Hand-over after my visit to a builder of take-out robots for moulding machines.

They want a machine-mounted air nipper to cut mouldings off their runners while the robot holds the shot. They will call off 2,000 a year. The tools go to many sites, so a new pair of blades must fit any body without hand fitting. A setter must be able to change them on the robot with hand tools, leaving the body clamped.

**The cut**
- Round gates up to 3.5 mm in hard plastics, cut flush with the moulding's underside. A stub of 0.5 mm is allowed.
- The gate's centre lies 10 mm inside a rim 3 mm thick that hangs 20 mm below that face.
- From 3 mm below that face hangs a runner drop 6 mm thick. The robot places the tool within 0.5 mm.
- Rated force: 1,370 N at the middle of the edges, at 6 bar.

**Room and mounting**
- 60 mm of free height from the cut downwards.
- 175 mm overall length and 650 g at most.
- Their split holder has a 45 H8 bore and can face any way. The tool goes in rear end first, and they want 70 mm of plain length to clamp and adjust.

**Air and duty**
- One line from a 3/2 valve, 5 to 6 bar, with a G1/8 or R1/8 fitting at the rear. When the air drops, the blades must open by themselves.
- One cut every 20 s, day and night, at up to 60 °C in release-agent mist.
- Greasing no more than once a quarter. A pair of blades should last a year.

We are a precision machine shop. Assembly is by hand at one bench, and at this volume only a few pieces can have dies of their own.

# The design

## What the cut asks

A 3.5 mm gate has 9.6 mm² of section. At a shear strength of 70 MPa it needs about 670 N. The 1,370 N rating is twice that, so the rating sizes the drive and the structure. One cut every 20 s makes 1.6 million cuts a year, so the blades are a fatigue problem.

## Getting behind the rim

Straight blades on an upright tool are the simplest way to reach up. They lose at once, because the 70 mm of clamping length alone exceeds the 60 mm of height.

The tool therefore lies flat, and each blade runs forward and turns up into a leg. The edges lie 29 mm above the barrel's axis and 23 mm above the arms, so a 20 mm rim hangs free behind them. Total height is 29 + 22.5 = 51.5 mm.

The edges run from 26 to 36 mm ahead of the pivot. Each blade opens 8°, which gives 2 × 31 × sin 8° = 8.6 mm at the middle. The drop and its placing error need 7 mm. With the blades shut, the legs stand 10 mm apart below the edges.

The price is twist: 1,370 N × 29 mm = 40 N m in each blade.

## 1,370 N out of a 45 mm barrel

The holder fixes the outside at 45 mm. A 40 mm bore leaves a 2.5 mm wall and gives 754 N at 6 bar. The return spring (about 95 N at full stroke) and seal friction (about 25 N) leave 634 N. The tails are pushed 47 mm behind the pivot, so each needs 1,370 × 31 / 47 = 904 N before friction.

| Drive between piston and tails | At the brief's limits | Result |
|---|---|---|
| Plain levers, no gain | Two tails need 1,810 N, plus 120 N of losses: a 64 mm bore | Does not fit the holder |
| Toggle links, 15 mm long, across the bore | 904 N only once the links are within 19° of square: the last 1.1 mm of gap | Too late for a 3.5 mm gate |
| Cone between the tails | Full force from 4 mm of gap down to about 1 mm | Chosen |

The blades do not cross. Each has its tail and its edge on the same side, so spreading the tails shuts the edges.

## Two angles on one cone

The working cone has 13° a side. With fresh grease (friction 0.08) each heel gets 634 / (2 × 0.303) = 1,050 N. That is 1,600 N at the edge, less about 120 N for friction at the hubs, so about 1,480 N. A 36 mm bore would give only about 1,150 N.

A 21° cone throughout would give about 1,050 N. A 13° cone throughout would need a 30 mm stroke. So a 21° tip takes up the first half of the gap and the 13° part cuts, within a 26 mm stroke. The 13° cone lets go by itself up to a friction of tan 13° = 0.23.

The cone is round, so the piston may turn freely. The heels are ground hollow to bed on it and hold grease. Two guide rings span 24.5 mm of the piston, and the heels press between them during the cut.

## A pivot that the legs pry open

The hubs are halved into each other, so both arms lie at one height. They turn on a hardened sleeve, 12 mm across, with a thrust washer pressed on each end. The sleeve's length sets the end play at 0.08 mm. Blades, spring and sleeve stay together as one spare, 13.04 mm thick in a 13.1 mm fork.

The twist tries to spread the cheeks, by an estimated 2.5 kN. The nut is tightened to 8 N m, which clamps them with 8 / (0.2 × 0.006) = 6.7 kN.

Each leg is 10 × 6.5 mm, with one corner rounded. Where its root radius begins, bending is 1,370 × 18 / 65 = 380 MPa. The local peak is estimated at 800 MPa, so the root has a 5 mm radius.

## Ends of the stroke

The edges meet on lands 0.1 mm wide. Stop lands on the arms, 0.2 mm apart at that moment, then share the thrust. After 2 mm more the piston's skirt meets a hard O-ring, which catches it when a gate snaps or when air is applied with the blades out.

One air line means a single-acting cylinder. The return spring pushes with 37 N at rest and about 95 N at full stroke. A small spring between the arms keeps the tails on the cone.

## Pieces

| Piece | Material | Process and what it asks |
|---|---|---|
| Housing | Aluminium 6061-T6 | Turned, milled, anodised; the cylinder opens to the rear |
| Cap | 6061-T6 | Turned, threaded M42 × 1, flats milled, anodised; no flange, so it passes the holder |
| Piston | 6061-T6 | Turned, anodised; grooves and wedge seat in one chucking |
| Wedge | 16MnCr5 | Turned from hexagon bar; cone case hardened and ground, stud left soft; phosphated |
| Blades, left and right | Tool steel O1 | Forged, milled, hardened, ground; full radii |
| Hub sleeve | 100Cr6 | Turned, hardened, ground |
| Thrust washers (2) | Spring steel | Laser cut from hard strip, bore ground |
| Pivot screw | 42CrMo4 | Turned, tempered, shank ground |
| Springs (2) | Spring steel | Coiled |

Only the blades earn dies. Cut from the solid, each would need a block of about 75 cm³ for some 9 cm³ of blade.

Bought parts are the U-cup, two split acetal guide rings, the cap's O-ring, the buffer O-ring, a washer, an M6 lock nut and the hand valve for the robot's line. The rubber is nitrile, which suits grease and 60 °C.

## Air, assembly and blade change

The G1/8 port sits in the middle of the cap and both fills and vents the cylinder. There is no cable.

The buffer and return spring go in from the rear. The piston follows with its wedge, seal and rings, then the cap. The free spring ends 4 mm inside the mouth, so it stays put. The blade set is built in a nest, slid into the fork with a tail on each side of the cone, and held by the pivot screw.

To change blades, the setter removes the nut, washer and screw and draws the set out forwards. Air let in by mistake would drive the blades or the cone onto his fingers, so each tool comes with a G1/8 hand valve that shuts off the air, vents the tool and takes a padlock. It goes into the robot's line, within the setter's reach, before the tool first runs. He locks it shut before he starts, for greasing too. Cone and heels are greased at each change, and otherwise after 500,000 cuts.

## Against the brief

| Target | Verdict |
|---|---|
| 1,370 N at 6 bar | Missed at the worst: 1,480 N with fresh grease, about 1,350 N at friction 0.1, 1,000 N when merely oiled. Below about 1 mm of gap the stop lands also take a share. The working cone must become shallower and, like the heels and the sleeve, get a hard low-friction coating; both have to be worked out for 1,370 N on oil alone, a cone that still lets go, and legs, shoulders and cheeks that bear the higher force with fresh grease, at the price of a longer stroke. Question to the buyer: is full force down to 1 mm of gap enough? |
| 3.5 mm gates | To be tested: about 690 N at the toe, at 5 bar and merely oiled, against 670 N |
| Stub of 0.5 mm | To be tested: edges are flush with the legs' tops, but the legs spring |
| Rim, 20 mm | Met: over 22 mm, with the blades open |
| Drop, 6 mm, placed within 0.5 mm | Met: 2 × 26 × sin 8° = 7.2 mm open at the rear of the edges, the narrowest place, against 7 mm; 10 mm between shut legs; the bevels leave 7 mm from 2.7 mm below the cut |
| Height, 60 mm | Met: 51.5 mm |
| Length, 175 mm | Met as drawn: 158 mm, without the air fitting; the longer stroke must fit into the 17 mm left. Question to the buyer: does the fitting count too? |
| Mass, 650 g | Met by estimate: 500 g; to be weighed |
| Holder 45 H8, 70 mm plain | Met: nowhere over 45 mm behind the blades, 80 mm plain. Whether the clamp pinches the 2.5 mm wall is to be tested |
| One line, G1/8 or R1/8 | Met: a single G1/8 port, 10 mm deep, which takes either fitting |
| Opens without air | To be tested: the cone as drawn lets go up to a friction of 0.23, a shallower one only up to less, and either can stick when dry |
| Blade change on the robot | Met: three loose pieces, hand tools |
| Any pair fits any body | To be tested on the first lots |
| Greasing once a quarter | To be tested: 390,000 cuts against the planned 500,000 |
| Blades last a year | Not shown: legs and shoulders must first be worked out for 1.6 million cuts, then tested |
| A cut every 20 s, at 60 °C in mist | Speed met: 26 / 130 = 0.2 s a stroke. Heat and mist to be tested: cone and pivot have no seals |

Four weak spots stay open:
- The force depends on grease. I accept that only above 1,370 N.
- At the full rating the legs' roots have little fatigue margin, and so have the shoulders beside the hubs, at an estimated 920 MPa. Gates of 3.5 mm load them half as much, but both need stronger sections for a year at the full rating.
- The lower cheek is estimated at 220 to 230 MPa beside the pivot hole, against a yield of 240 MPa and a fatigue strength of only about 97 MPa. It must become thicker than its 4.7 mm, or the housing be made of a stronger alloy.
- The nut's 8 N m matters. A slack nut lets the joint open at every cut. The small screw head also presses the upper cheek with 6,700 / 28.5 = 235 MPa, close to its yield, so head and seat must become wider, and whether the clamp settles is to be tested.

The model below still has the old cone, stroke, legs, shoulders, cheeks and screw head, and no low-friction coating. I hold back its release until the cone is settled, and with it the parts that bear its force.

design.py (build123d, millimetres) builds the pieces and their assembly, and ends with product, the parts list, where each made piece names the folder of its shop programs. Its other words: bodies: what moves as one, the first standing still; joins: how the copies of a body hold; joints: a tree, each at 0 in the pose drawn; flexible: thin and springy; stops: copies that meet at the end of a range; followers: pushed along until they touch; springs: their two ends; order: each copy with the way it comes from, and how far; show: about six seconds of the product at work; stands: false if it is held, hung or bolted down; mounted: what a wall, door or bench holds; part_of: the larger machine; yearly: how many are made in a year; spec: the ratings, loads, sizes and flows of such a product; drives: what moves each axis; tools: tool points with their payload.

FILE: design.py
"""Round-bodied air nipper with upright blades: a piston drives a cone between the blades' tails, and the edges shut."""

from math import acos, asin, atan2, cos, degrees, hypot, pi, radians, sin, sqrt, tan

from build123d import *


# Housing: x runs forward from its mouth
BODY_D = 45  # clamped in a split holder of 45 H8
BARREL_L = 81
PIVOT_X = 101.5
NOSE_R = 12.5  # the nose cone ends in a ball about the pivot
CHEEKS = 22.5  # across the two flats
SCOOP_R = 18
SCOOP_X = PIVOT_X - 4  # where a flat runs out into its scoop
FORK_W = 13.1  # H8, gauged after anodising; takes the hubs with a thrust washer on each side
FORK_X = PIVOT_X - 14  # root of the fork
FORK_LEAD = 0.6  # eases the blades in
SEAM = 0.4  # chamfer on each side of the seam
LEAD = 0.3  # chamfer at the mouths of fits
BORE_D = 40  # H8
BORE_L = 79  # to the spring's shoulder
WINDOW_W, WINDOW_R = 31, 4.2  # lets the tails into the bore
CAP_THREAD, CAP_PITCH = 42, 1  # M42 x 1, seven turns engaged, tightened to 30 N m
GLAND_D, GLAND_L = 42.3, 4.5  # seat of the cap seal
MOUTH_D, MOUTH_ANGLE = 43.4, 20  # lead-in, wider than the cap seal
THREAD_END, RELIEF_END = 11.5, 13.5
BORE_LEAD, BORE_LEAD_ANGLE = 0.5, 15  # eases the piston seal in
BUFFER = (35, 3)  # hard O-ring, bore and cord: catches the piston when a gate snaps, or when the blades are out
BUFFER_GROOVE_W = 3.4
PIVOT_D = 8  # H7 through both cheeks
HEAD_SEAT_D, WASHER_SEAT_D = 11, 13  # spot faces, level with the flats

# Cap: x runs forward from the rear face
CAP_L = 20.5
CAP_CHAMFER = 1.5
FLATS, FLATS_L, FLATS_R = 36, 15.5, 1  # ISO 272 spanner size 36
SPIGOT_L = 13
REGISTER_L, REGISTER_PLAY = 2, 0.1  # centres the cap, and keeps its seal beyond the lead-in
CAP_SEAL = (39, 1.5)  # O-ring, bore and cord, stretched 2.6% and squeezed 22%
CAP_GROOVE_D, CAP_GROOVE_W = 40, 2.2
THREAD_CHAMFER = 0.7
RECESS_D, RECESS_L = 21, 21  # room for the piston's boss
DISH_D = 35  # a cone, clear of the piston's back: lets the air behind the piston while it rests on the rim
PORT_D, PORT_PITCH = 9.728, 0.907  # ISO 228 G1/8, which also takes an R1/8 fitting
PORT_DRILL, PORT_L, PORT_CHAMFER = 8.8, 10, 0.5

# Piston: x runs forward from the face that rests on the cap
PISTON_D, PISTON_L = BORE_D - 0.5, 7.5  # clear of the bore; to the spring's seat
CUP_L, CUP_HEEL, CUP_LIP, CUP_PLAY, CUP_GRIP = 3, 1.3, 0.6, 0.4, 0.25  # pneumatic U-cup 40 x 32 x 3, its lips squeezed 11%
GROOVE_D, GROOVE_W, GROOVE_X = 32, 3.3, 2.6
SKIRT_BORE, SKIRT_L = 35, 35  # centres the return spring; the piston's length without its boss
BAND_W, BAND_T, BAND_PLAY, BAND_GAP = 4, 1.55, 0.08, 2  # ISO 10766 guide rings, split
BAND_GROOVE_W, BAND_X = 4.2, (8.5, 29)  # both rings stay in the bore, and the heels press the cone between them as it cuts
BOSS_D, BOSS_L = 18, 20  # holds the wedge's blind thread
BACK_D, BACK_ANGLE = 33, 30  # the coned back carries boss and wedge when the piston strikes the buffer or the cap
SEAT_D, SEAT_DEPTH, SEAT_R = 29, 5, 1  # sinks the wedge's hexagon, and takes the socket round it and the tails' ends
PISTON_CHAMFER = 0.5
PILOT_D, PILOT_DEPTH, PILOT_LEAD = 10, 2.5, 0.6  # H7, centres the wedge
STUD_D, STUD_PITCH = 8, 1.25  # M8, with thread locker, tightened to 8 N m
STUD_DRILL, STUD_TAPPED, STUD_DRILLED = 6.8, 18, 20

# Wedge: x runs forward from the face that bears on the piston
STROKE = 26  # until the edges meet
WEDGE_ANGLE = 13  # a side: the working cone, which cuts, and lets go by itself up to a friction of 0.23
TIP_ANGLE, KNEE_R = 21, 40  # the steeper tip takes up the first half of the gap
WEDGE_D, WEDGE_TIP_D, WEDGE_TIP_R = 18, 3.5, 0.8
HEX_AF, HEX_L = 19, 3
PILOT_L, PILOT_PLAY = 2, 0.04
NECK_D, NECK_L, STUD_L = 6.3, 2, 16
QUENCH_R = 0.5  # at the pilot's root, and in the blades' spring pockets

# Blades: x runs forward from the pivot, y outward from the plane in which the edges meet
OPEN = 8  # degrees, each blade
BLADE_T, BLADE_W = 12, 11.5
HUB_R = 12.8
HUB_FILLET = 4  # between the left hub and its arm; a full radius against fatigue
ARM_GAP, ARM_X = 0.5, 24.5
LAND_GAP, LAND_X, LAND_RAMP = 0.1, 22, 1.5  # ground stop lands: they meet just after the edges, and take the rest of the thrust
STEP_X, STEP_ANGLE = 14.5, 20  # the right arm's shoulder in the halved joint
STEP_R = 3  # at the shoulders' inner corners; a full radius against fatigue
WEB_ANGLE, WEB_R = 40, 5.5  # a web carries the right hub into its arm, under the left one, and ends at the stop land
WEB_GAP, WEB_STEP_X = 1.4, 13  # the left arm's shoulder stands clear of the web
LAP_R = {1: 2, -1: 3}  # at the feet of the left and the right blade's shoulders; full radii against fatigue
RIM_CHAMFER, RIM_RELIEF = 1.8, 2  # under the left hub, clears the right shoulder's foot; its width where it runs out
LAP_PLAY, PAD_X, PAD_H = 0.04, 7, 0.1  # the hubs run on each other on ground pads, with room for grease beside them
PAD_CLEAR = 5.5  # from a pad to the shoulders, where the wheel runs out
LEG_X, EDGE_L, LEG_H, CREST_R = 26, 10, 35, 2
LEG_T, ROOT_R, RELIEF_R = 6.5, 5, 4  # the leg and its root carry 40 N m of twist, and are drawn full
RIDGE_R, RIDGE_END_R, LEG_NECK = 3, 0.3, 22  # blends the relief into the root radius, and runs out up the leg
BEVEL, BEVEL_R = 35, 5
EDGE_LAND = 0.1  # the edges butt on it
TAIL_L, TAIL_W, TAIL_KNEE = 53.5, 12, 16
TAIL_ANGLE, TAIL_R, TAIL_FILLET, TAIL_STEP_X = 9, 0.8, 5.5, 20.5
HEEL, HEEL_R = (-42.5, 27.5), 20  # centre and radius of the track that rides on the wedge
HOLLOW_DEPTH, HOLLOW_ANGLES, HOLLOW_RUN_OUT = 0.4, (12, 34), 8.5  # the track is ground hollow, to bed on the cone and hold the grease
HOLLOW_Y = -1  # axis of the hollow, whose radius is thus a little larger than the cone's
HUB_BORE = 12  # H7
POCKET_D, POCKET_X, POCKET_Z, POCKET_FLOOR = 5, 20.5, -2.3, 6  # blade spring's seat

# Pivot
HEAD_D, HEAD_H, HEAD_CHAMFER = 10.5, 1.5, 0.8
SLOT_W, SLOT_DEPTH, SLOT_ANGLE = 1.2, 1, 53
SHANK_D, SHANK_L = PIVOT_D - 0.02, CHEEKS - 1
END_D, END_PITCH, SCREW_L = 6, 1, 33  # M6, oiled; 8 N m on the nut keeps both cheeks clamped on the sleeve against the legs' twist
END_RELIEF_D, END_RELIEF_L = 4.6, 2
SLEEVE_D, SLEEVE_L = HUB_BORE - 0.04, BLADE_T + 0.04  # the journal, whose length sets the hubs' end play
THRUST_WASHER = (10, 14, 0.5)  # hard and ground: bore, outside, thickness; pressed on each end of the sleeve, they hold the blades together
STUB_D, STUB_L, STUB_LEAD = THRUST_WASHER[0] + 0.03, THRUST_WASHER[2] - 0.02, 0.1
NUT_AF, NUT_H, NUT_CHAMFER = 10, 5.2, 0.9
COLLAR_D, COLLAR_TOP_D, COLLAR_H = 9.4, 8, 1.8  # holds its nylon ring
WASHER = (6.4, 12, 1.6)  # ISO 7089 M6: bore, outside, thickness

# Springs: wire, outside diameter, active coils, free length
RETURN_SPRING = (2.5, 34.2, 5.5, 75)  # free, it lies inside the bore, and the cap's thread starts against 18 N
BLADE_SPRING = (0.5, 4, 16, 20.5)

BAR = (5, 6)  # working pressure, least and most


def turned(point, angle):
    """A point of the plane, turned about the origin."""
    c, s = cos(radians(angle)), sin(radians(angle))
    return point[0] * c - point[1] * s, point[0] * s + point[1] * c


def toward(point, length, angle):
    """The point that lies so far from another, in that direction."""
    return point[0] + length * cos(radians(angle)), point[1] + length * sin(radians(angle))


def apex_x(opening, angle):
    """Where the apex of a cone of this angle lies, from the pivot, when a blade that is open so far rides on it."""
    x, y = turned(HEEL, opening)
    return x + (y * cos(radians(angle)) - HEEL_R) / sin(radians(angle))


# Sizes that follow from the others
R = BODY_D / 2
NOSE_ANGLE = degrees(atan2(R, PIVOT_X - BARREL_L) - asin(NOSE_R / hypot(R, PIVOT_X - BARREL_L)))
NOSE_TANGENT = toward((PIVOT_X, 0), NOSE_R, 90 - NOSE_ANGLE)
NOSE_X = PIVOT_X + sqrt(NOSE_R**2 - (FORK_W / 2) ** 2)
MOUTH_L = (MOUTH_D - GLAND_D) / 2 / tan(radians(MOUTH_ANGLE))
BUFFER_GROOVE_D = BUFFER[0] + 2 * BUFFER[1]
CAP_GROOVE_END = CAP_L + REGISTER_L + CAP_GROOVE_W
BACK_SLOPE = tan(radians(BACK_ANGLE))
BACK_L, DISH_L = (BACK_D - BOSS_D) / 2 * BACK_SLOPE, (DISH_D - RECESS_D) / 2 * BACK_SLOPE
BAND_GROOVE_D = BORE_D - 2 * BAND_T
BORE_X = RELIEF_END + BORE_LEAD / tan(radians(BORE_LEAD_ANGLE))
LEG_FRONT, LEG_TOP, LEG_INSIDE = LEG_X + EDGE_L, LEG_H - BLADE_T / 2, BLADE_W - LEG_T
WEB_X = LAND_X - WEB_R * tan(radians(WEB_ANGLE / 2))
LAP_FLOOR = LAP_PLAY / 2 + PAD_H
ROOT_TOP = BLADE_T / 2 + ROOT_R + 1
HUB_CORNER = (sqrt((HUB_R + HUB_FILLET) ** 2 - (HUB_FILLET - ARM_GAP) ** 2), ARM_GAP - HUB_FILLET)
PIVOT_AT = CAP_L + PIVOT_X
PISTON_AT = CAP_L + SPIGOT_L
SPRING_AT = PISTON_AT + PISTON_L
WEDGE_SEAT = PISTON_L - SEAT_DEPTH
WEDGE_AT = PISTON_AT + WEDGE_SEAT
WEDGE_SLOPE, TIP_SLOPE = tan(radians(WEDGE_ANGLE)), tan(radians(TIP_ANGLE))
WEDGE_APEX = PIVOT_AT + apex_x(0, WEDGE_ANGLE) - STROKE - WEDGE_AT
TIP_APEX = PIVOT_AT + apex_x(OPEN, TIP_ANGLE) - WEDGE_AT
CONE_X = WEDGE_APEX - WEDGE_D / 2 / WEDGE_SLOPE
KNEE_X = (TIP_APEX * TIP_SLOPE - WEDGE_APEX * WEDGE_SLOPE) / (TIP_SLOPE - WEDGE_SLOPE)
KNEE = (KNEE_X, (TIP_APEX - KNEE_X) * TIP_SLOPE)
WEDGE_L = TIP_APEX - WEDGE_TIP_D / 2 / TIP_SLOPE
THRUST = [round(bar / 10 * pi * BORE_D**2 / 4) for bar in BAR]  # 628 and 754 N
RETURN_FITTED = CAP_L + BORE_L - SPRING_AT
FLOOR_X, FLOOR_Y = turned((POCKET_X, POCKET_FLOOR), OPEN)
BLADE_SPRING_X = turned((POCKET_X, (POCKET_FLOOR + ARM_GAP) / 2), OPEN)[0]
BLADE_FITTED = 2 * (FLOOR_Y + (BLADE_SPRING_X - BLADE_SPRING[1] / 2 - FLOOR_X) * tan(radians(OPEN)))


def corners(shape, *points):
    """The vertices of a sketch that lie nearest to these points."""
    return [shape.vertices().sort_by_distance((*point, 0))[0] for point in points]


def make_housing():
    with BuildPart() as housing:
        # Barrel and nose, with the lead-in, gland, thread, relief, cylinder bore and buffer's groove
        with BuildSketch():
            with BuildLine():
                Polyline(
                    (PIVOT_X + NOSE_R, 0), (BORE_L, 0), (BORE_L, BUFFER_GROOVE_D / 2), (BORE_L - BUFFER_GROOVE_W, BUFFER_GROOVE_D / 2),
                    (BORE_L - BUFFER_GROOVE_W, BORE_D / 2), (BORE_X, BORE_D / 2),
                    (RELIEF_END, BORE_D / 2 + BORE_LEAD), (RELIEF_END, GLAND_D / 2), (THREAD_END, GLAND_D / 2),
                    (THREAD_END, CAP_THREAD / 2), (GLAND_L, CAP_THREAD / 2), (GLAND_L, GLAND_D / 2),
                    (MOUTH_L, GLAND_D / 2), (0, MOUTH_D / 2), (0, R - SEAM), (SEAM, R), (BARREL_L, R), NOSE_TANGENT,
                )
                RadiusArc(NOSE_TANGENT, (PIVOT_X + NOSE_R, 0), NOSE_R)
            make_face()
        revolve(axis=Axis.X)
        # Flats on the cheeks, each running out in a scoop; the lower one seats the washer
        with BuildSketch(Plane.XZ):
            with Locations(*[(SCOOP_X + SCOOP_R, side * (CHEEKS / 2 + SCOOP_R)) for side in (1, -1)]):
                SlotCenterToCenter(2 * SCOOP_R, 2 * SCOOP_R)
        extrude(amount=R, both=True, mode=Mode.SUBTRACT)
        # Fork with its lead-in, and the window from its root into the bore
        with BuildSketch(Plane.XZ):
            flank = [(FORK_X, FORK_W / 2), (NOSE_X - FORK_LEAD, FORK_W / 2), (NOSE_X - FORK_LEAD + NOSE_R, FORK_W / 2 + NOSE_R)]
            Polygon(*[(x, -z) for x, z in flank], *reversed(flank), align=None)
        extrude(amount=R, both=True, mode=Mode.SUBTRACT)
        with BuildSketch(Plane.YZ.offset(BORE_L)):
            RectangleRounded(WINDOW_W, FORK_W, WINDOW_R)
        extrude(amount=FORK_X - BORE_L, mode=Mode.SUBTRACT)
        # Pivot hole, with a lead-in for the screw
        with Locations((PIVOT_X, 0, CHEEKS / 2)):
            CounterSinkHole(PIVOT_D / 2, PIVOT_D / 2 + LEAD, CHEEKS, 90)
        # Spot faces seat the screw's head and the washer square, where the scoops begin to rise
        for side, seat in ((1, HEAD_SEAT_D), (-1, WASHER_SEAT_D)):
            with BuildSketch(Plane.XY.offset(side * CHEEKS / 2)):
                with Locations((PIVOT_X, 0)):
                    Circle(seat / 2)
            extrude(amount=side * R, mode=Mode.SUBTRACT)
    return housing.part


def make_cap():
    end, crest = CAP_L + SPIGOT_L, CAP_THREAD / 2
    register = (GLAND_D - REGISTER_PLAY) / 2
    with BuildPart() as cap:
        # Head, register, seal groove, threaded spigot, dish, recess and air port
        with BuildSketch():
            Polygon(
                (0, PORT_D / 2 + PORT_CHAMFER), (0, R - CAP_CHAMFER), (CAP_CHAMFER, R), (CAP_L - SEAM, R), (CAP_L, R - SEAM),
                (CAP_L, register), (CAP_L + REGISTER_L, register), (CAP_L + REGISTER_L, CAP_GROOVE_D / 2), (CAP_GROOVE_END, CAP_GROOVE_D / 2), (CAP_GROOVE_END, crest),
                (end - THREAD_CHAMFER, crest), (end, crest - THREAD_CHAMFER), (end, DISH_D / 2),
                (end - DISH_L, RECESS_D / 2), (end - RECESS_L, RECESS_D / 2), (end - RECESS_L, PORT_DRILL / 2), (PORT_L, PORT_DRILL / 2),
                (PORT_L, PORT_D / 2), (PORT_CHAMFER, PORT_D / 2), align=None,
            )
        revolve(axis=Axis.X)
        # Spanner flats
        with BuildSketch():
            with Locations(*[(0, side * (FLATS / 2 + R / 2)) for side in (1, -1)]):
                RectangleRounded(2 * FLATS_L, R, FLATS_R)
        extrude(amount=R, both=True, mode=Mode.SUBTRACT)
    return cap.part


def make_piston():
    r, floor = PISTON_D / 2, WEDGE_SEAT - STUD_DRILLED
    with BuildPart() as piston:
        # Boss, back, head, skirt, the spring's seat, and the wedge's seat, pilot and blind thread
        with BuildSketch() as section:
            Polygon(
                (-BOSS_L, 0), (-BOSS_L, BOSS_D / 2), (-BACK_L, BOSS_D / 2), (0, BACK_D / 2), (0, r), (SKIRT_L, r), (SKIRT_L, SKIRT_BORE / 2),
                (PISTON_L, SKIRT_BORE / 2), (PISTON_L, SEAT_D / 2), (WEDGE_SEAT, SEAT_D / 2), (WEDGE_SEAT, PILOT_D / 2),
                (WEDGE_SEAT - PILOT_DEPTH, PILOT_D / 2), (WEDGE_SEAT - PILOT_DEPTH, STUD_D / 2), (WEDGE_SEAT - STUD_TAPPED, STUD_D / 2),
                (WEDGE_SEAT - STUD_TAPPED, STUD_DRILL / 2), (floor, STUD_DRILL / 2), (floor - STUD_DRILL / 2 * tan(radians(20)), 0), align=None,
            )
            chamfer(corners(section, (-BOSS_L, BOSS_D / 2), (0, r)), PISTON_CHAMFER)
            chamfer(corners(section, (SKIRT_L, r), (SKIRT_L, SKIRT_BORE / 2)), LEAD)
            chamfer(corners(section, (WEDGE_SEAT, PILOT_D / 2)), PILOT_LEAD)
            fillet(corners(section, (WEDGE_SEAT, SEAT_D / 2)), SEAT_R)
            # Grooves for the seal and the two guide rings
            with Locations((GROOVE_X, GROOVE_D / 2)):
                Rectangle(GROOVE_W, r, align=Align.MIN, mode=Mode.SUBTRACT)
            with Locations(*[(x, BAND_GROOVE_D / 2) for x in BAND_X]):
                Rectangle(BAND_GROOVE_W, r, align=Align.MIN, mode=Mode.SUBTRACT)
        revolve(axis=Axis.X)
    return piston.part


def make_wedge():
    pilot = (PILOT_D - PILOT_PLAY) / 2
    with BuildPart() as wedge:
        # Stud, neck, pilot, working cone and tip
        with BuildSketch() as section:
            Polygon(
                (-STUD_L, 0), (WEDGE_L, 0), (WEDGE_L, WEDGE_TIP_D / 2), KNEE, (CONE_X, WEDGE_D / 2), (0, WEDGE_D / 2),
                (0, pilot), (-PILOT_L, pilot), (-PILOT_L, STUD_D / 2), (-STUD_L, STUD_D / 2), align=None,
            )
            with Locations((-PILOT_L - NECK_L / 2, NECK_D / 2 + STUD_D / 2)):
                SlotOverall(STUD_D, NECK_L, rotation=90, mode=Mode.SUBTRACT)
            fillet(corners(section, (0, pilot)), QUENCH_R)
            chamfer(corners(section, (-STUD_L, STUD_D / 2)), THREAD_CHAMFER)
            chamfer(corners(section, (-PILOT_L, pilot)), LEAD)
            fillet(corners(section, KNEE), KNEE_R)
            fillet(corners(section, (WEDGE_L, WEDGE_TIP_D / 2)), WEDGE_TIP_R)
        revolve(axis=Axis.X)
        # Hexagon for a socket wrench
        with BuildSketch(Plane.YZ):
            RegularPolygon(HEX_AF / 2, 6, major_radius=False)
        extrude(amount=HEX_L)
    return wedge.part


def arm_face():
    """Both ends of the ramp that leads from an arm's inner face up to its stop land."""
    return (LAND_X - LAND_RAMP, ARM_GAP), (LAND_X, LAND_GAP)


def blade_plan(hub_side):
    """A left-hand blade from above: tail, hub and arm. A hub in the lower half runs into its arm by a web."""
    heel_r = HEEL_R + HOLLOW_DEPTH
    heel_start = toward(HEEL, heel_r, -90 - TAIL_ANGLE)
    heel_end = toward(HEEL, heel_r, -degrees(acos((-TAIL_L - HEEL[0]) / heel_r)))
    waist = (0, heel_start[1] + heel_start[0] * tan(radians(TAIL_ANGLE)))
    inner = [(0, ARM_GAP), *arm_face()] if hub_side > 0 else [(0, LAND_GAP)]
    with BuildSketch() as plan:
        with BuildLine():
            Polyline(
                heel_start, waist, *inner, (ARM_X, LAND_GAP), (ARM_X, LEG_INSIDE), (LEG_FRONT, LEG_INSIDE),
                (LEG_FRONT, BLADE_W), (-TAIL_KNEE, BLADE_W), (-TAIL_L, TAIL_W), heel_end,
            )
            RadiusArc(heel_end, heel_start, -heel_r)
        make_face()
        fillet(corners(plan, heel_end, (-TAIL_L, TAIL_W)), TAIL_R)
        fillet(corners(plan, (ARM_X, LEG_INSIDE)), RELIEF_R)
        with BuildSketch():
            Circle(HUB_R)
            Rectangle(2 * HUB_R + 1, 2 * BLADE_W, mode=Mode.INTERSECT)
            if hub_side < 0:
                Rectangle(2 * HUB_R, 2 * HUB_R, align=(Align.MIN, Align.CENTER), mode=Mode.SUBTRACT)
                Polygon((0, -BLADE_W), (WEB_X - (BLADE_W + LAND_GAP) / tan(radians(WEB_ANGLE)), -BLADE_W), (WEB_X, LAND_GAP), (0, BLADE_W), align=None)
        fillet(corners(plan, (HUB_R, ARM_GAP) if hub_side > 0 else (WEB_X, LAND_GAP)), HUB_FILLET if hub_side > 0 else WEB_R)
        fillet(corners(plan, (-HUB_R, ARM_GAP)), TAIL_FILLET)
    return plan.sketch


def lap_plan(hub_side):
    """What the lap leaves standing of a left-hand blade, before its outline is cut: tail and arm, each behind its shoulder."""
    wide, tail, toe = TAIL_W + 2, -TAIL_L - 1, LEG_FRONT + 1
    lean, sweep_back = tan(radians(STEP_ANGLE)), tan(radians(WEB_ANGLE))
    with BuildSketch() as plan:
        Polygon((tail, 0), (-TAIL_STEP_X, 0), (wide * lean - TAIL_STEP_X, wide), (tail, wide), align=None)
        if hub_side > 0:
            tip = WEB_X + WEB_GAP / sin(radians(WEB_ANGLE))
            corner = (WEB_STEP_X, (tip - WEB_STEP_X) * sweep_back)
            Polygon(corner, (tip + 1 / sweep_back, -1), (toe, -1), (toe, wide), (WEB_STEP_X, wide), align=None)
        else:
            corner, ramp = (STEP_X, ARM_GAP), arm_face()[0]
            Polygon(corner, ramp, (toe, ARM_GAP - (toe - ramp[0]) * (ARM_GAP - LAND_GAP) / LAND_RAMP), (toe, wide), (STEP_X - (wide - ARM_GAP) * lean, wide), align=None)
            fillet(corners(plan, ramp), WEB_R)
        fillet(corners(plan, corner), STEP_R)
    return plan.sketch


def rim_line():
    """In from the side, round the front of the left hub's rim, and out through the corner between hub and arm."""
    meet = degrees(atan2(HUB_CORNER[1], HUB_CORNER[0]))
    with BuildLine() as rim:
        CenterArc((0, -HUB_R - HUB_FILLET), HUB_FILLET, 150, -60)
        CenterArc((0, 0), HUB_R, -90, 90 + meet)
        CenterArc(HUB_CORNER, HUB_FILLET, 180 + meet, -150 - meet)
    return rim.wire()


def hollow_line():
    """The floor of the heel's track: round the heel, then straight until it runs out along the tail."""
    run_out, end = HOLLOW_ANGLES
    with BuildLine() as line:
        heel = CenterArc(HEEL, HEEL_R, -90 - end, end - run_out)
        PolarLine(heel @ 1, HOLLOW_RUN_OUT, -run_out)
    return line.wire()


def blade(hub_side):
    """A blade on the left of the centre plane, with its hub in the upper (1) or lower (-1) half."""
    half, floor = BLADE_T / 2, hub_side * LAP_FLOOR
    throat = (LEG_INSIDE, LEG_TOP - EDGE_LAND - LEG_INSIDE * tan(radians(BEVEL)))
    with BuildPart() as part:
        # Tail, hub, arm and the leg's root, with its radius; the ridge between root and relief is rounded off
        with BuildSketch(Plane.XY.offset(-half)):
            add(blade_plan(hub_side))
        extrude(amount=half + ROOT_TOP)
        with BuildSketch(Plane.XZ):
            with Locations((LEG_X, half)):
                RectangleRounded(2 * TAIL_L, LEG_H, ROOT_R, align=(Align.MAX, Align.MIN))
        extrude(amount=2 * TAIL_W, both=True, mode=Mode.SUBTRACT)
        fillet(part.edges().filter_by(lambda e: ARM_X - 0.01 < e.center().X < LEG_X + 0.01 and LAND_GAP + 0.01 < e.center().Y < LEG_INSIDE and e.center().Z > half), RIDGE_R)
        # Leg, up which the round runs out
        with BuildSketch(Plane.XY.offset(LEG_NECK), mode=Mode.PRIVATE) as neck:
            with Locations((LEG_X, LEG_INSIDE)):
                Rectangle(EDGE_L, LEG_T, align=Align.MIN)
            fillet(corners(neck, (LEG_X, LEG_INSIDE)), RIDGE_END_R)
        loft([part.faces().sort_by(Axis.Z)[-1], neck.sketch], ruled=True)
        # Its head, with the chisel edge flush with the top face
        with BuildSketch(Plane.YZ.offset(LEG_X)) as head:
            Polygon((LEG_INSIDE, LEG_NECK), (BLADE_W, LEG_NECK), (BLADE_W, LEG_TOP), (0, LEG_TOP), (0, LEG_TOP - EDGE_LAND), throat, align=None)
            fillet(corners(head, throat), BEVEL_R)
            fillet(corners(head, (BLADE_W, LEG_TOP)), CREST_R)
        extrude(amount=EDGE_L)
        # The halved joint: a whole plate on the hub's side, with tail, arm and pad standing on it, and a radius at the shoulders' feet
        with BuildPart(mode=Mode.INTERSECT) as lap:
            with BuildSketch(Plane.XY.offset(floor)):
                Circle(2 * TAIL_L)
            extrude(amount=hub_side * LEG_H)
            with BuildSketch(Plane.XY.offset(floor)):
                add(lap_plan(hub_side))
            extrude(amount=-hub_side * LEG_H)
            feet = lap.edges().filter_by(Plane.XY).filter_by_position(Axis.Z, -1, 1)
            fillet(feet - feet.sort_by(SortBy.LENGTH)[-1:], LAP_R[hub_side])
            with BuildSketch(Plane.XY.offset(floor)):
                Rectangle(2 * PAD_X, 2 * HUB_R)
                offset(lap_plan(hub_side).faces(), PAD_CLEAR, mode=Mode.SUBTRACT)
            extrude(amount=-hub_side * PAD_H)
        if hub_side > 0:
            rim = rim_line().moved(Location((0, 0, floor + RIM_CHAMFER)))
            with BuildSketch(Plane(rim @ 0, x_dir=(rim % 0).rotate(Axis.Z, 90), z_dir=rim % 0)):
                Polygon((-0.5, 0.5), (-0.5, -half), (RIM_RELIEF, -half), (RIM_RELIEF, -RIM_RELIEF), align=None)
            sweep(path=rim, mode=Mode.SUBTRACT)
        # The heel's hollow track
        track = hollow_line()
        with BuildSketch():
            with BuildLine():
                add(track)
                Polyline(track @ 1, ((track @ 1).X, HOLLOW_Y), ((track @ 0).X, HOLLOW_Y), track @ 0)
            make_face()
        revolve(axis=Axis((0, HOLLOW_Y, 0), (1, 0, 0)), mode=Mode.SUBTRACT)
        # Bore for the sleeve, chamfered where the sleeve enters, and the spring's pocket
        with Locations((0, 0, half if hub_side > 0 else -LAP_PLAY / 2)):
            CounterSinkHole(HUB_BORE / 2, HUB_BORE / 2 + LEAD, BLADE_T, 90)
        with BuildSketch(Plane.XY.offset(POCKET_Z)) as pocket:
            with Locations((POCKET_X, POCKET_FLOOR)):
                Rectangle(POCKET_D / 2, 2 * POCKET_FLOOR, align=(Align.MIN, Align.MAX))
            fillet(corners(pocket, (POCKET_X + POCKET_D / 2, POCKET_FLOOR)), QUENCH_R)
        revolve(axis=Axis((POCKET_X, 0, POCKET_Z), (0, 1, 0)), mode=Mode.SUBTRACT)
    return part.part


def make_left_blade():
    return blade(hub_side=1)


def make_right_blade():
    with BuildPart() as right:
        add(blade(hub_side=-1))
        mirror(about=Plane.XZ, mode=Mode.REPLACE)
    return right.part


def make_hub_sleeve():
    shoulder, end = SLEEVE_L / 2, SLEEVE_L / 2 + STUB_L
    with BuildPart() as sleeve:
        # Journal, with a stub for a thrust washer at each end
        with BuildSketch(Plane.XZ) as section:
            Polygon((PIVOT_D / 2, 0), (SLEEVE_D / 2, 0), (SLEEVE_D / 2, shoulder), (STUB_D / 2, shoulder), (STUB_D / 2, end), (PIVOT_D / 2, end), align=None)
            chamfer(corners(section, (SLEEVE_D / 2, shoulder), (PIVOT_D / 2, end)), LEAD)
            chamfer(corners(section, (STUB_D / 2, end)), STUB_LEAD)
            mirror(about=Plane.XZ)
        revolve(axis=Axis.Z)
    return sleeve.part


def make_pivot_screw():
    relief_end = -SHANK_L - END_RELIEF_L
    with BuildPart() as screw:
        # Head, ground shank, relief and threaded end
        with BuildSketch(Plane.XZ) as section:
            Polygon(
                (0, HEAD_H), (HEAD_D / 2, HEAD_H), (HEAD_D / 2, 0), (SHANK_D / 2, 0), (SHANK_D / 2, -SHANK_L), (END_RELIEF_D / 2, -SHANK_L),
                (END_RELIEF_D / 2, relief_end), (END_D / 2, relief_end), (END_D / 2, -SCREW_L), (0, -SCREW_L), align=None,
            )
            chamfer(corners(section, (HEAD_D / 2, HEAD_H)), HEAD_CHAMFER)
            chamfer(corners(section, (SHANK_D / 2, -SHANK_L)), LEAD)
            chamfer(corners(section, (END_D / 2, -SCREW_L)), THREAD_CHAMFER)
        revolve(axis=Axis.Z)
        # Driver slot
        with BuildSketch(Plane.XY.offset(HEAD_H)):
            Rectangle(2 * HEAD_D, SLOT_W)
        extrude(amount=-SLOT_DEPTH, mode=Mode.SUBTRACT)
    return screw.part


def tube(outer, inner, length):
    with BuildPart() as part:
        with BuildSketch():
            Circle(outer / 2)
            Circle(inner / 2, mode=Mode.SUBTRACT)
        extrude(amount=length)
    return part.part


def make_thrust_washer():
    return tube(THRUST_WASHER[1], THRUST_WASHER[0], THRUST_WASHER[2])


def make_guide_ring():
    with BuildPart() as ring:
        add(tube(BORE_D - BAND_PLAY, BAND_GROOVE_D, BAND_W))
        # The split, over which it is sprung into its groove
        with Locations((BORE_D / 2, 0, BAND_W / 2)):
            Box(BORE_D / 2, BAND_GAP, 3 * BAND_W, rotation=(30, 0, 0), mode=Mode.SUBTRACT)
    return ring.part


def make_return_spring():
    wire, outer = RETURN_SPRING[:2]
    return tube(outer, outer - 2 * wire, RETURN_FITTED)


def make_blade_spring():
    wire, outer = BLADE_SPRING[:2]
    return tube(outer, outer - 2 * wire, BLADE_FITTED)


def make_piston_seal():
    """Its lips face the air, and press on the bore and on the groove's floor."""
    inner, outer = GROOVE_D / 2, BORE_D / 2
    with BuildPart() as cup:
        with BuildSketch():
            Polygon(
                (0, inner + CUP_PLAY), (0, outer - CUP_PLAY), (-CUP_HEEL, outer - CUP_PLAY), (-CUP_L, outer + CUP_GRIP), (-CUP_L, outer + CUP_GRIP - CUP_LIP),
                (-CUP_HEEL, outer - 2 * CUP_LIP), (-CUP_HEEL, inner + 2 * CUP_LIP),
                (-CUP_L, inner - CUP_GRIP + CUP_LIP), (-CUP_L, inner - CUP_GRIP), (-CUP_HEEL, inner + CUP_PLAY), align=None,
            )
        revolve(axis=Axis.X)
    return cup.part


def o_ring(bore, cord):
    with BuildPart() as ring:
        Torus((bore + cord) / 2, cord / 2)
    return ring.part


def make_cap_seal():
    """As it lies stretched in its groove."""
    return o_ring(CAP_GROOVE_D, CAP_SEAL[1])


def make_buffer():
    return o_ring(*BUFFER)


def make_washer():
    return tube(WASHER[1], WASHER[0], WASHER[2])


def make_lock_nut():
    height, rim = NUT_H + COLLAR_H, NUT_AF / 2 + 1
    with BuildPart() as nut:
        with BuildSketch():
            RegularPolygon(NUT_AF / 2, 6, major_radius=False)
        extrude(amount=height)
        with BuildSketch(Plane.XZ) as section:
            Polygon((END_D / 2, 0), (rim, 0), (rim, NUT_H), (COLLAR_D / 2, NUT_H), (COLLAR_TOP_D / 2, height), (END_D / 2, height), align=None)
            chamfer(section.vertices().group_by(Axis.X)[-1], NUT_CHAMFER)
        revolve(axis=Axis.Z, mode=Mode.INTERSECT)
    return nut.part


if __name__ == "__main__":
    along_x, along_y, downward = (0, 90, 0), (-90, 0, 0), (180, 0, 0)
    assembly = Compound(children=[
        Location((CAP_L, 0, R)) * make_housing(),  # Housing-1
        Location((0, 0, R)) * make_cap(),  # Cap-1
        Location((CAP_GROOVE_END - CAP_GROOVE_W / 2, 0, R), along_x) * make_cap_seal(),  # Cap seal-1
        Location((CAP_L + BORE_L - BUFFER[1] / 2, 0, R), along_x) * make_buffer(),  # Buffer-1
        Location((PISTON_AT, 0, R)) * make_piston(),  # Piston-1
        Location((PISTON_AT + GROOVE_X + GROOVE_W, 0, R)) * make_piston_seal(),  # Piston seal-1
        *[Location((PISTON_AT + x + BAND_GROOVE_W - BAND_W, 0, R), along_x) * make_guide_ring() for x in BAND_X],  # Guide ring
        Location((WEDGE_AT, 0, R)) * make_wedge(),  # Wedge-1
        Location((SPRING_AT, 0, R), along_x) * make_return_spring(),  # Return spring-1
        Location((PIVOT_AT, 0, R), (0, 0, OPEN)) * make_left_blade(),  # Left blade-1
        Location((PIVOT_AT, 0, R), (0, 0, -OPEN)) * make_right_blade(),  # Right blade-1
        Location((PIVOT_AT + BLADE_SPRING_X, -BLADE_FITTED / 2, R + POCKET_Z), along_y) * make_blade_spring(),  # Blade spring-1
        Location((PIVOT_AT, 0, R)) * make_hub_sleeve(),  # Hub sleeve-1
        *[Location((PIVOT_AT, 0, R + z)) * make_thrust_washer() for z in (SLEEVE_L / 2, -SLEEVE_L / 2 - THRUST_WASHER[2])],  # Thrust washer
        Location((PIVOT_AT, 0, R + CHEEKS / 2), (0, 0, SLOT_ANGLE)) * make_pivot_screw(),  # Pivot screw-1
        Location((PIVOT_AT, 0, R - CHEEKS / 2), downward) * make_washer(),  # Washer-1
        Location((PIVOT_AT, 0, R - CHEEKS / 2 - WASHER[2]), downward) * make_lock_nut(),  # Lock nut-1
    ])


def thread(male, d, pitch, start, end):
    return {"male": male, "d": d, "pitch": pitch, "from": [start, 0, 0], "to": [end, 0, 0]}


def on_edge(side):
    """The middle of a blade's cutting edge, as it stands open."""
    x, y = turned((LEG_X + EDGE_L / 2, 0), side * OPEN)
    return [PIVOT_AT + x, y, R + LEG_TOP]


PIVOT = [PIVOT_AT, 0, R]
CUT_N = 1370  # rated force at the edges, at 6 bar, on the working cone
CUT = [{"move": {"piston": STROKE}, "seconds": 0.7}, {"move": {"piston": STROKE}, "seconds": 0.3}, {"move": {"piston": 0}, "seconds": 0.6}, {"move": {"piston": 0}, "seconds": 0.4}]

# Supply: air at 5 to 6 bar through the cap's port, from the host's 3/2 valve; venting it opens the blades. A hand valve for the line, lockable shut, comes with the tool. There are no electric parts.
product = {
    "name": "Air nipper with upright blades",
    "yearly": 2000,
    "pieces": {
        "Housing": {"folder": "housing", "material": "aluminium 6061-T6", "finish": "aluminium", "threads": [thread(False, CAP_THREAD, CAP_PITCH, GLAND_L, THREAD_END)]},
        "Cap": {"folder": "cap", "material": "aluminium 6061-T6", "finish": "aluminium",
                "threads": [thread(True, CAP_THREAD, CAP_PITCH, CAP_GROOVE_END, PISTON_AT), thread(False, PORT_D, PORT_PITCH, 0, PORT_L)]},
        "Piston": {"folder": "piston", "material": "aluminium 6061-T6", "finish": "aluminium",
                   "threads": [thread(False, STUD_D, STUD_PITCH, WEDGE_SEAT - PILOT_DEPTH, WEDGE_SEAT - STUD_TAPPED)]},
        "Wedge": {"folder": "wedge", "material": "case-hardening steel 16MnCr5", "finish": "blackened steel", "threads": [thread(True, STUD_D, STUD_PITCH, -PILOT_L - NECK_L, -STUD_L)]},
        "Left blade": {"folder": "left_blade", "material": "tool steel O1", "finish": "blackened steel"},
        "Right blade": {"folder": "right_blade", "material": "tool steel O1", "finish": "blackened steel"},
        "Hub sleeve": {"folder": "hub_sleeve", "material": "bearing steel 100Cr6", "finish": "steel"},
        "Thrust washer": {"folder": "thrust_washer", "material": "spring steel", "finish": "blackened steel"},
        "Pivot screw": {"folder": "pivot_screw", "material": "alloy steel 42CrMo4", "finish": "blackened steel",
                        "threads": [{"male": True, "d": END_D, "pitch": END_PITCH, "from": [0, 0, -SHANK_L - END_RELIEF_L], "to": [0, 0, -SCREW_L]}]},
        "Return spring": {"folder": "return_spring", "material": "spring steel", "finish": "steel"},
        "Blade spring": {"folder": "blade_spring", "material": "spring steel", "finish": "blackened steel"},
        "Piston seal": {"bought": "pneumatic U-cup piston seal 40 x 32 x 3", "material": "rubber NBR", "finish": "black rubber"},
        "Guide ring": {"bought": "split piston guide ring 40 x 36.9 x 4, ISO 10766", "material": "acetal (POM)", "finish": "white plastic", "flexible": True},
        "Cap seal": {"bought": "ORING 39x1.5", "material": "rubber NBR"},
        "Buffer": {"bought": "ORING 35x3", "material": "rubber NBR"},  # 90 Shore A
        "Washer": {"bought": "ISO7089 M6", "finish": "blackened steel"},
        "Lock nut": {"bought": "ISO7040 M6", "finish": "blackened steel"},
    },
    "bodies": {
        "body": ["Housing-1", "Cap-1", "Cap seal-1", "Buffer-1", "Hub sleeve-1", "Thrust washer-1", "Thrust washer-2", "Pivot screw-1", "Washer-1", "Lock nut-1"],
        "piston": ["Piston-1", "Piston seal-1", "Guide ring-1", "Guide ring-2", "Wedge-1"],
        "left blade": ["Left blade-1"],
        "right blade": ["Right blade-1"],
    },
    "joins": [
        ["Wedge-1", "Piston-1", "glue"],  # thread locker on stud and pilot
        ["Thrust washer-1", "Hub sleeve-1", "press"],
        ["Thrust washer-2", "Hub sleeve-1", "press"],
    ],
    "joints": [
        {"name": "piston", "type": "slide", "on": "body", "moves": "piston", "at": [PISTON_AT + SKIRT_L / 2, 0, R], "axis": [1, 0, 0], "range": [0, STROKE]},
        {"name": "left blade", "type": "hinge", "on": "body", "moves": "left blade", "at": PIVOT, "axis": [0, 0, -1], "range": [0, OPEN]},
        {"name": "right blade", "type": "hinge", "on": "body", "moves": "right blade", "at": PIVOT, "axis": [0, 0, 1], "range": [0, OPEN]},
    ],
    "followers": [
        {"joint": "left blade", "between": ["Left blade-1", "Wedge-1"], "toward": -1},
        {"joint": "right blade", "between": ["Right blade-1", "Wedge-1"], "toward": -1},
    ],
    "stops": [
        {"joint": "piston", "at": 0, "between": ["Piston-1", "Cap-1"]},
        # The edges meet, then the stop lands, and both tails hold the wedge; it creeps on by 2 mm as they spring, onto the buffer
        {"joint": "piston", "at": STROKE, "between": ["Wedge-1", "Left blade-1"]},
    ],
    "springs": [
        {"copy": "Return spring-1", "from": ["piston", [SPRING_AT, 0, R]], "to": ["body", [CAP_L + BORE_L, 0, R]]},
        {"copy": "Blade spring-1", "from": ["right blade", [PIVOT_AT + BLADE_SPRING_X, -BLADE_FITTED / 2, R + POCKET_Z]],
         "to": ["left blade", [PIVOT_AT + BLADE_SPRING_X, BLADE_FITTED / 2, R + POCKET_Z]]},
    ],
    "drives": [{"joint": "piston", "by": ["Housing-1", "Piston-1"], "rated": THRUST[0], "peak": THRUST[1], "speed": 130}],
    "tools": [{"on": "Left blade-1", "at": on_edge(1), "payload_kg": 0}],
    # Lithium grease with MoS2, NLGI 2, goes on bore, seals, guide rings, cone, heels, sleeve, pads and thrust washers; the force is rated greased.
    # Cone and heels are greased again at each change of blades, and after 500,000 cuts.
    # Both springs go in at their free length; the cap's thread and the second blade press them to the length drawn
    "order": [
        {"put": ["Housing-1"]},
        {"put": ["Buffer-1"], "from": [-1, 0, 0], "travel": 85},
        {"put": ["Return spring-1"], "from": [-1, 0, 0], "travel": 85},
        {"group": "piston", "steps": [
            {"put": ["Piston-1"]},
            {"put": ["Wedge-1"], "from": [1, 0, 0], "travel": 55},
            {"put": ["Piston seal-1"], "from": [-1, 0, 0], "travel": 30},
            {"put": ["Guide ring-1"], "from": [1, 0, 0], "travel": 35},
            {"put": ["Guide ring-2"], "from": [1, 0, 0], "travel": 15},
        ]},
        {"put": ["@piston"], "from": [-1, 0, 0], "travel": 60},
        {"group": "cap", "steps": [{"put": ["Cap-1"]}, {"put": ["Cap seal-1"], "from": [1, 0, 0], "travel": 15}]},
        {"put": ["@cap"], "from": [-1, 0, 0], "travel": 40},
        {"group": "sleeve", "steps": [{"put": ["Hub sleeve-1"]}, {"put": ["Thrust washer-1"], "from": [0, 0, 1], "travel": 5}]},
        # The right blade lies in a nest; the sleeve drops in as far as its upper washer, and the lower one locks the set
        {"group": "blades", "steps": [
            {"put": ["Right blade-1"]},
            {"put": ["Blade spring-1"], "from": [0, 1, 0], "travel": 25},
            {"put": ["Left blade-1"], "from": [0, 1, 0], "travel": 30},
            {"put": ["@sleeve"], "from": [0, 0, 1], "travel": 40},
            {"put": ["Thrust washer-2"], "from": [0, 0, -1], "travel": 5},
        ]},
        {"put": ["@blades"], "from": [1, 0, 0], "travel": 75},
        {"put": ["Pivot screw-1"], "from": [0, 0, 1], "travel": 50},
        {"put": ["Washer-1"], "from": [0, 0, -1], "travel": 15},
        {"put": ["Lock nut-1"], "from": [0, 0, -1], "travel": 15},
    ],
    "show": 3 * CUT,
    "stands": False,
    "mounted": ["Housing-1"],
    "part_of": "take-out robot of a moulding machine",
    "spec": {
        "size": [157.5, BODY_D, R + LEG_TOP],
        "grams": 500,  # an estimate: 0.35 kg of body and 0.15 kg of blades
        "mates": [["Cap-1", "G1/8"]],
        "work": [{"drive": "piston", "by": "fluid", "out": f"{side} blade", "travel": OPEN, "newtons": CUT_N * (LEG_X + EDGE_L / 2), "rated": THRUST[1]} for side in ("left", "right")],
        "loads": [
            {"in": "Housing-1", "bar": BAR[1]},
            {"on": "Left blade-1", "newtons": CUT_N, "way": [0, 1, 0], "at": on_edge(1)},
            {"on": "Right blade-1", "newtons": CUT_N, "way": [0, -1, 0], "at": on_edge(-1)},
        ],
        # One port both fills and vents the cylinder; "out" is the room behind the piston
        "flows": [{"of": "air", "bar": BAR[1], "in": [1, 0, R], "out": [PISTON_AT - BACK_L - 1, (BOSS_D + RECESS_D) / 4, R]}],
    },
}
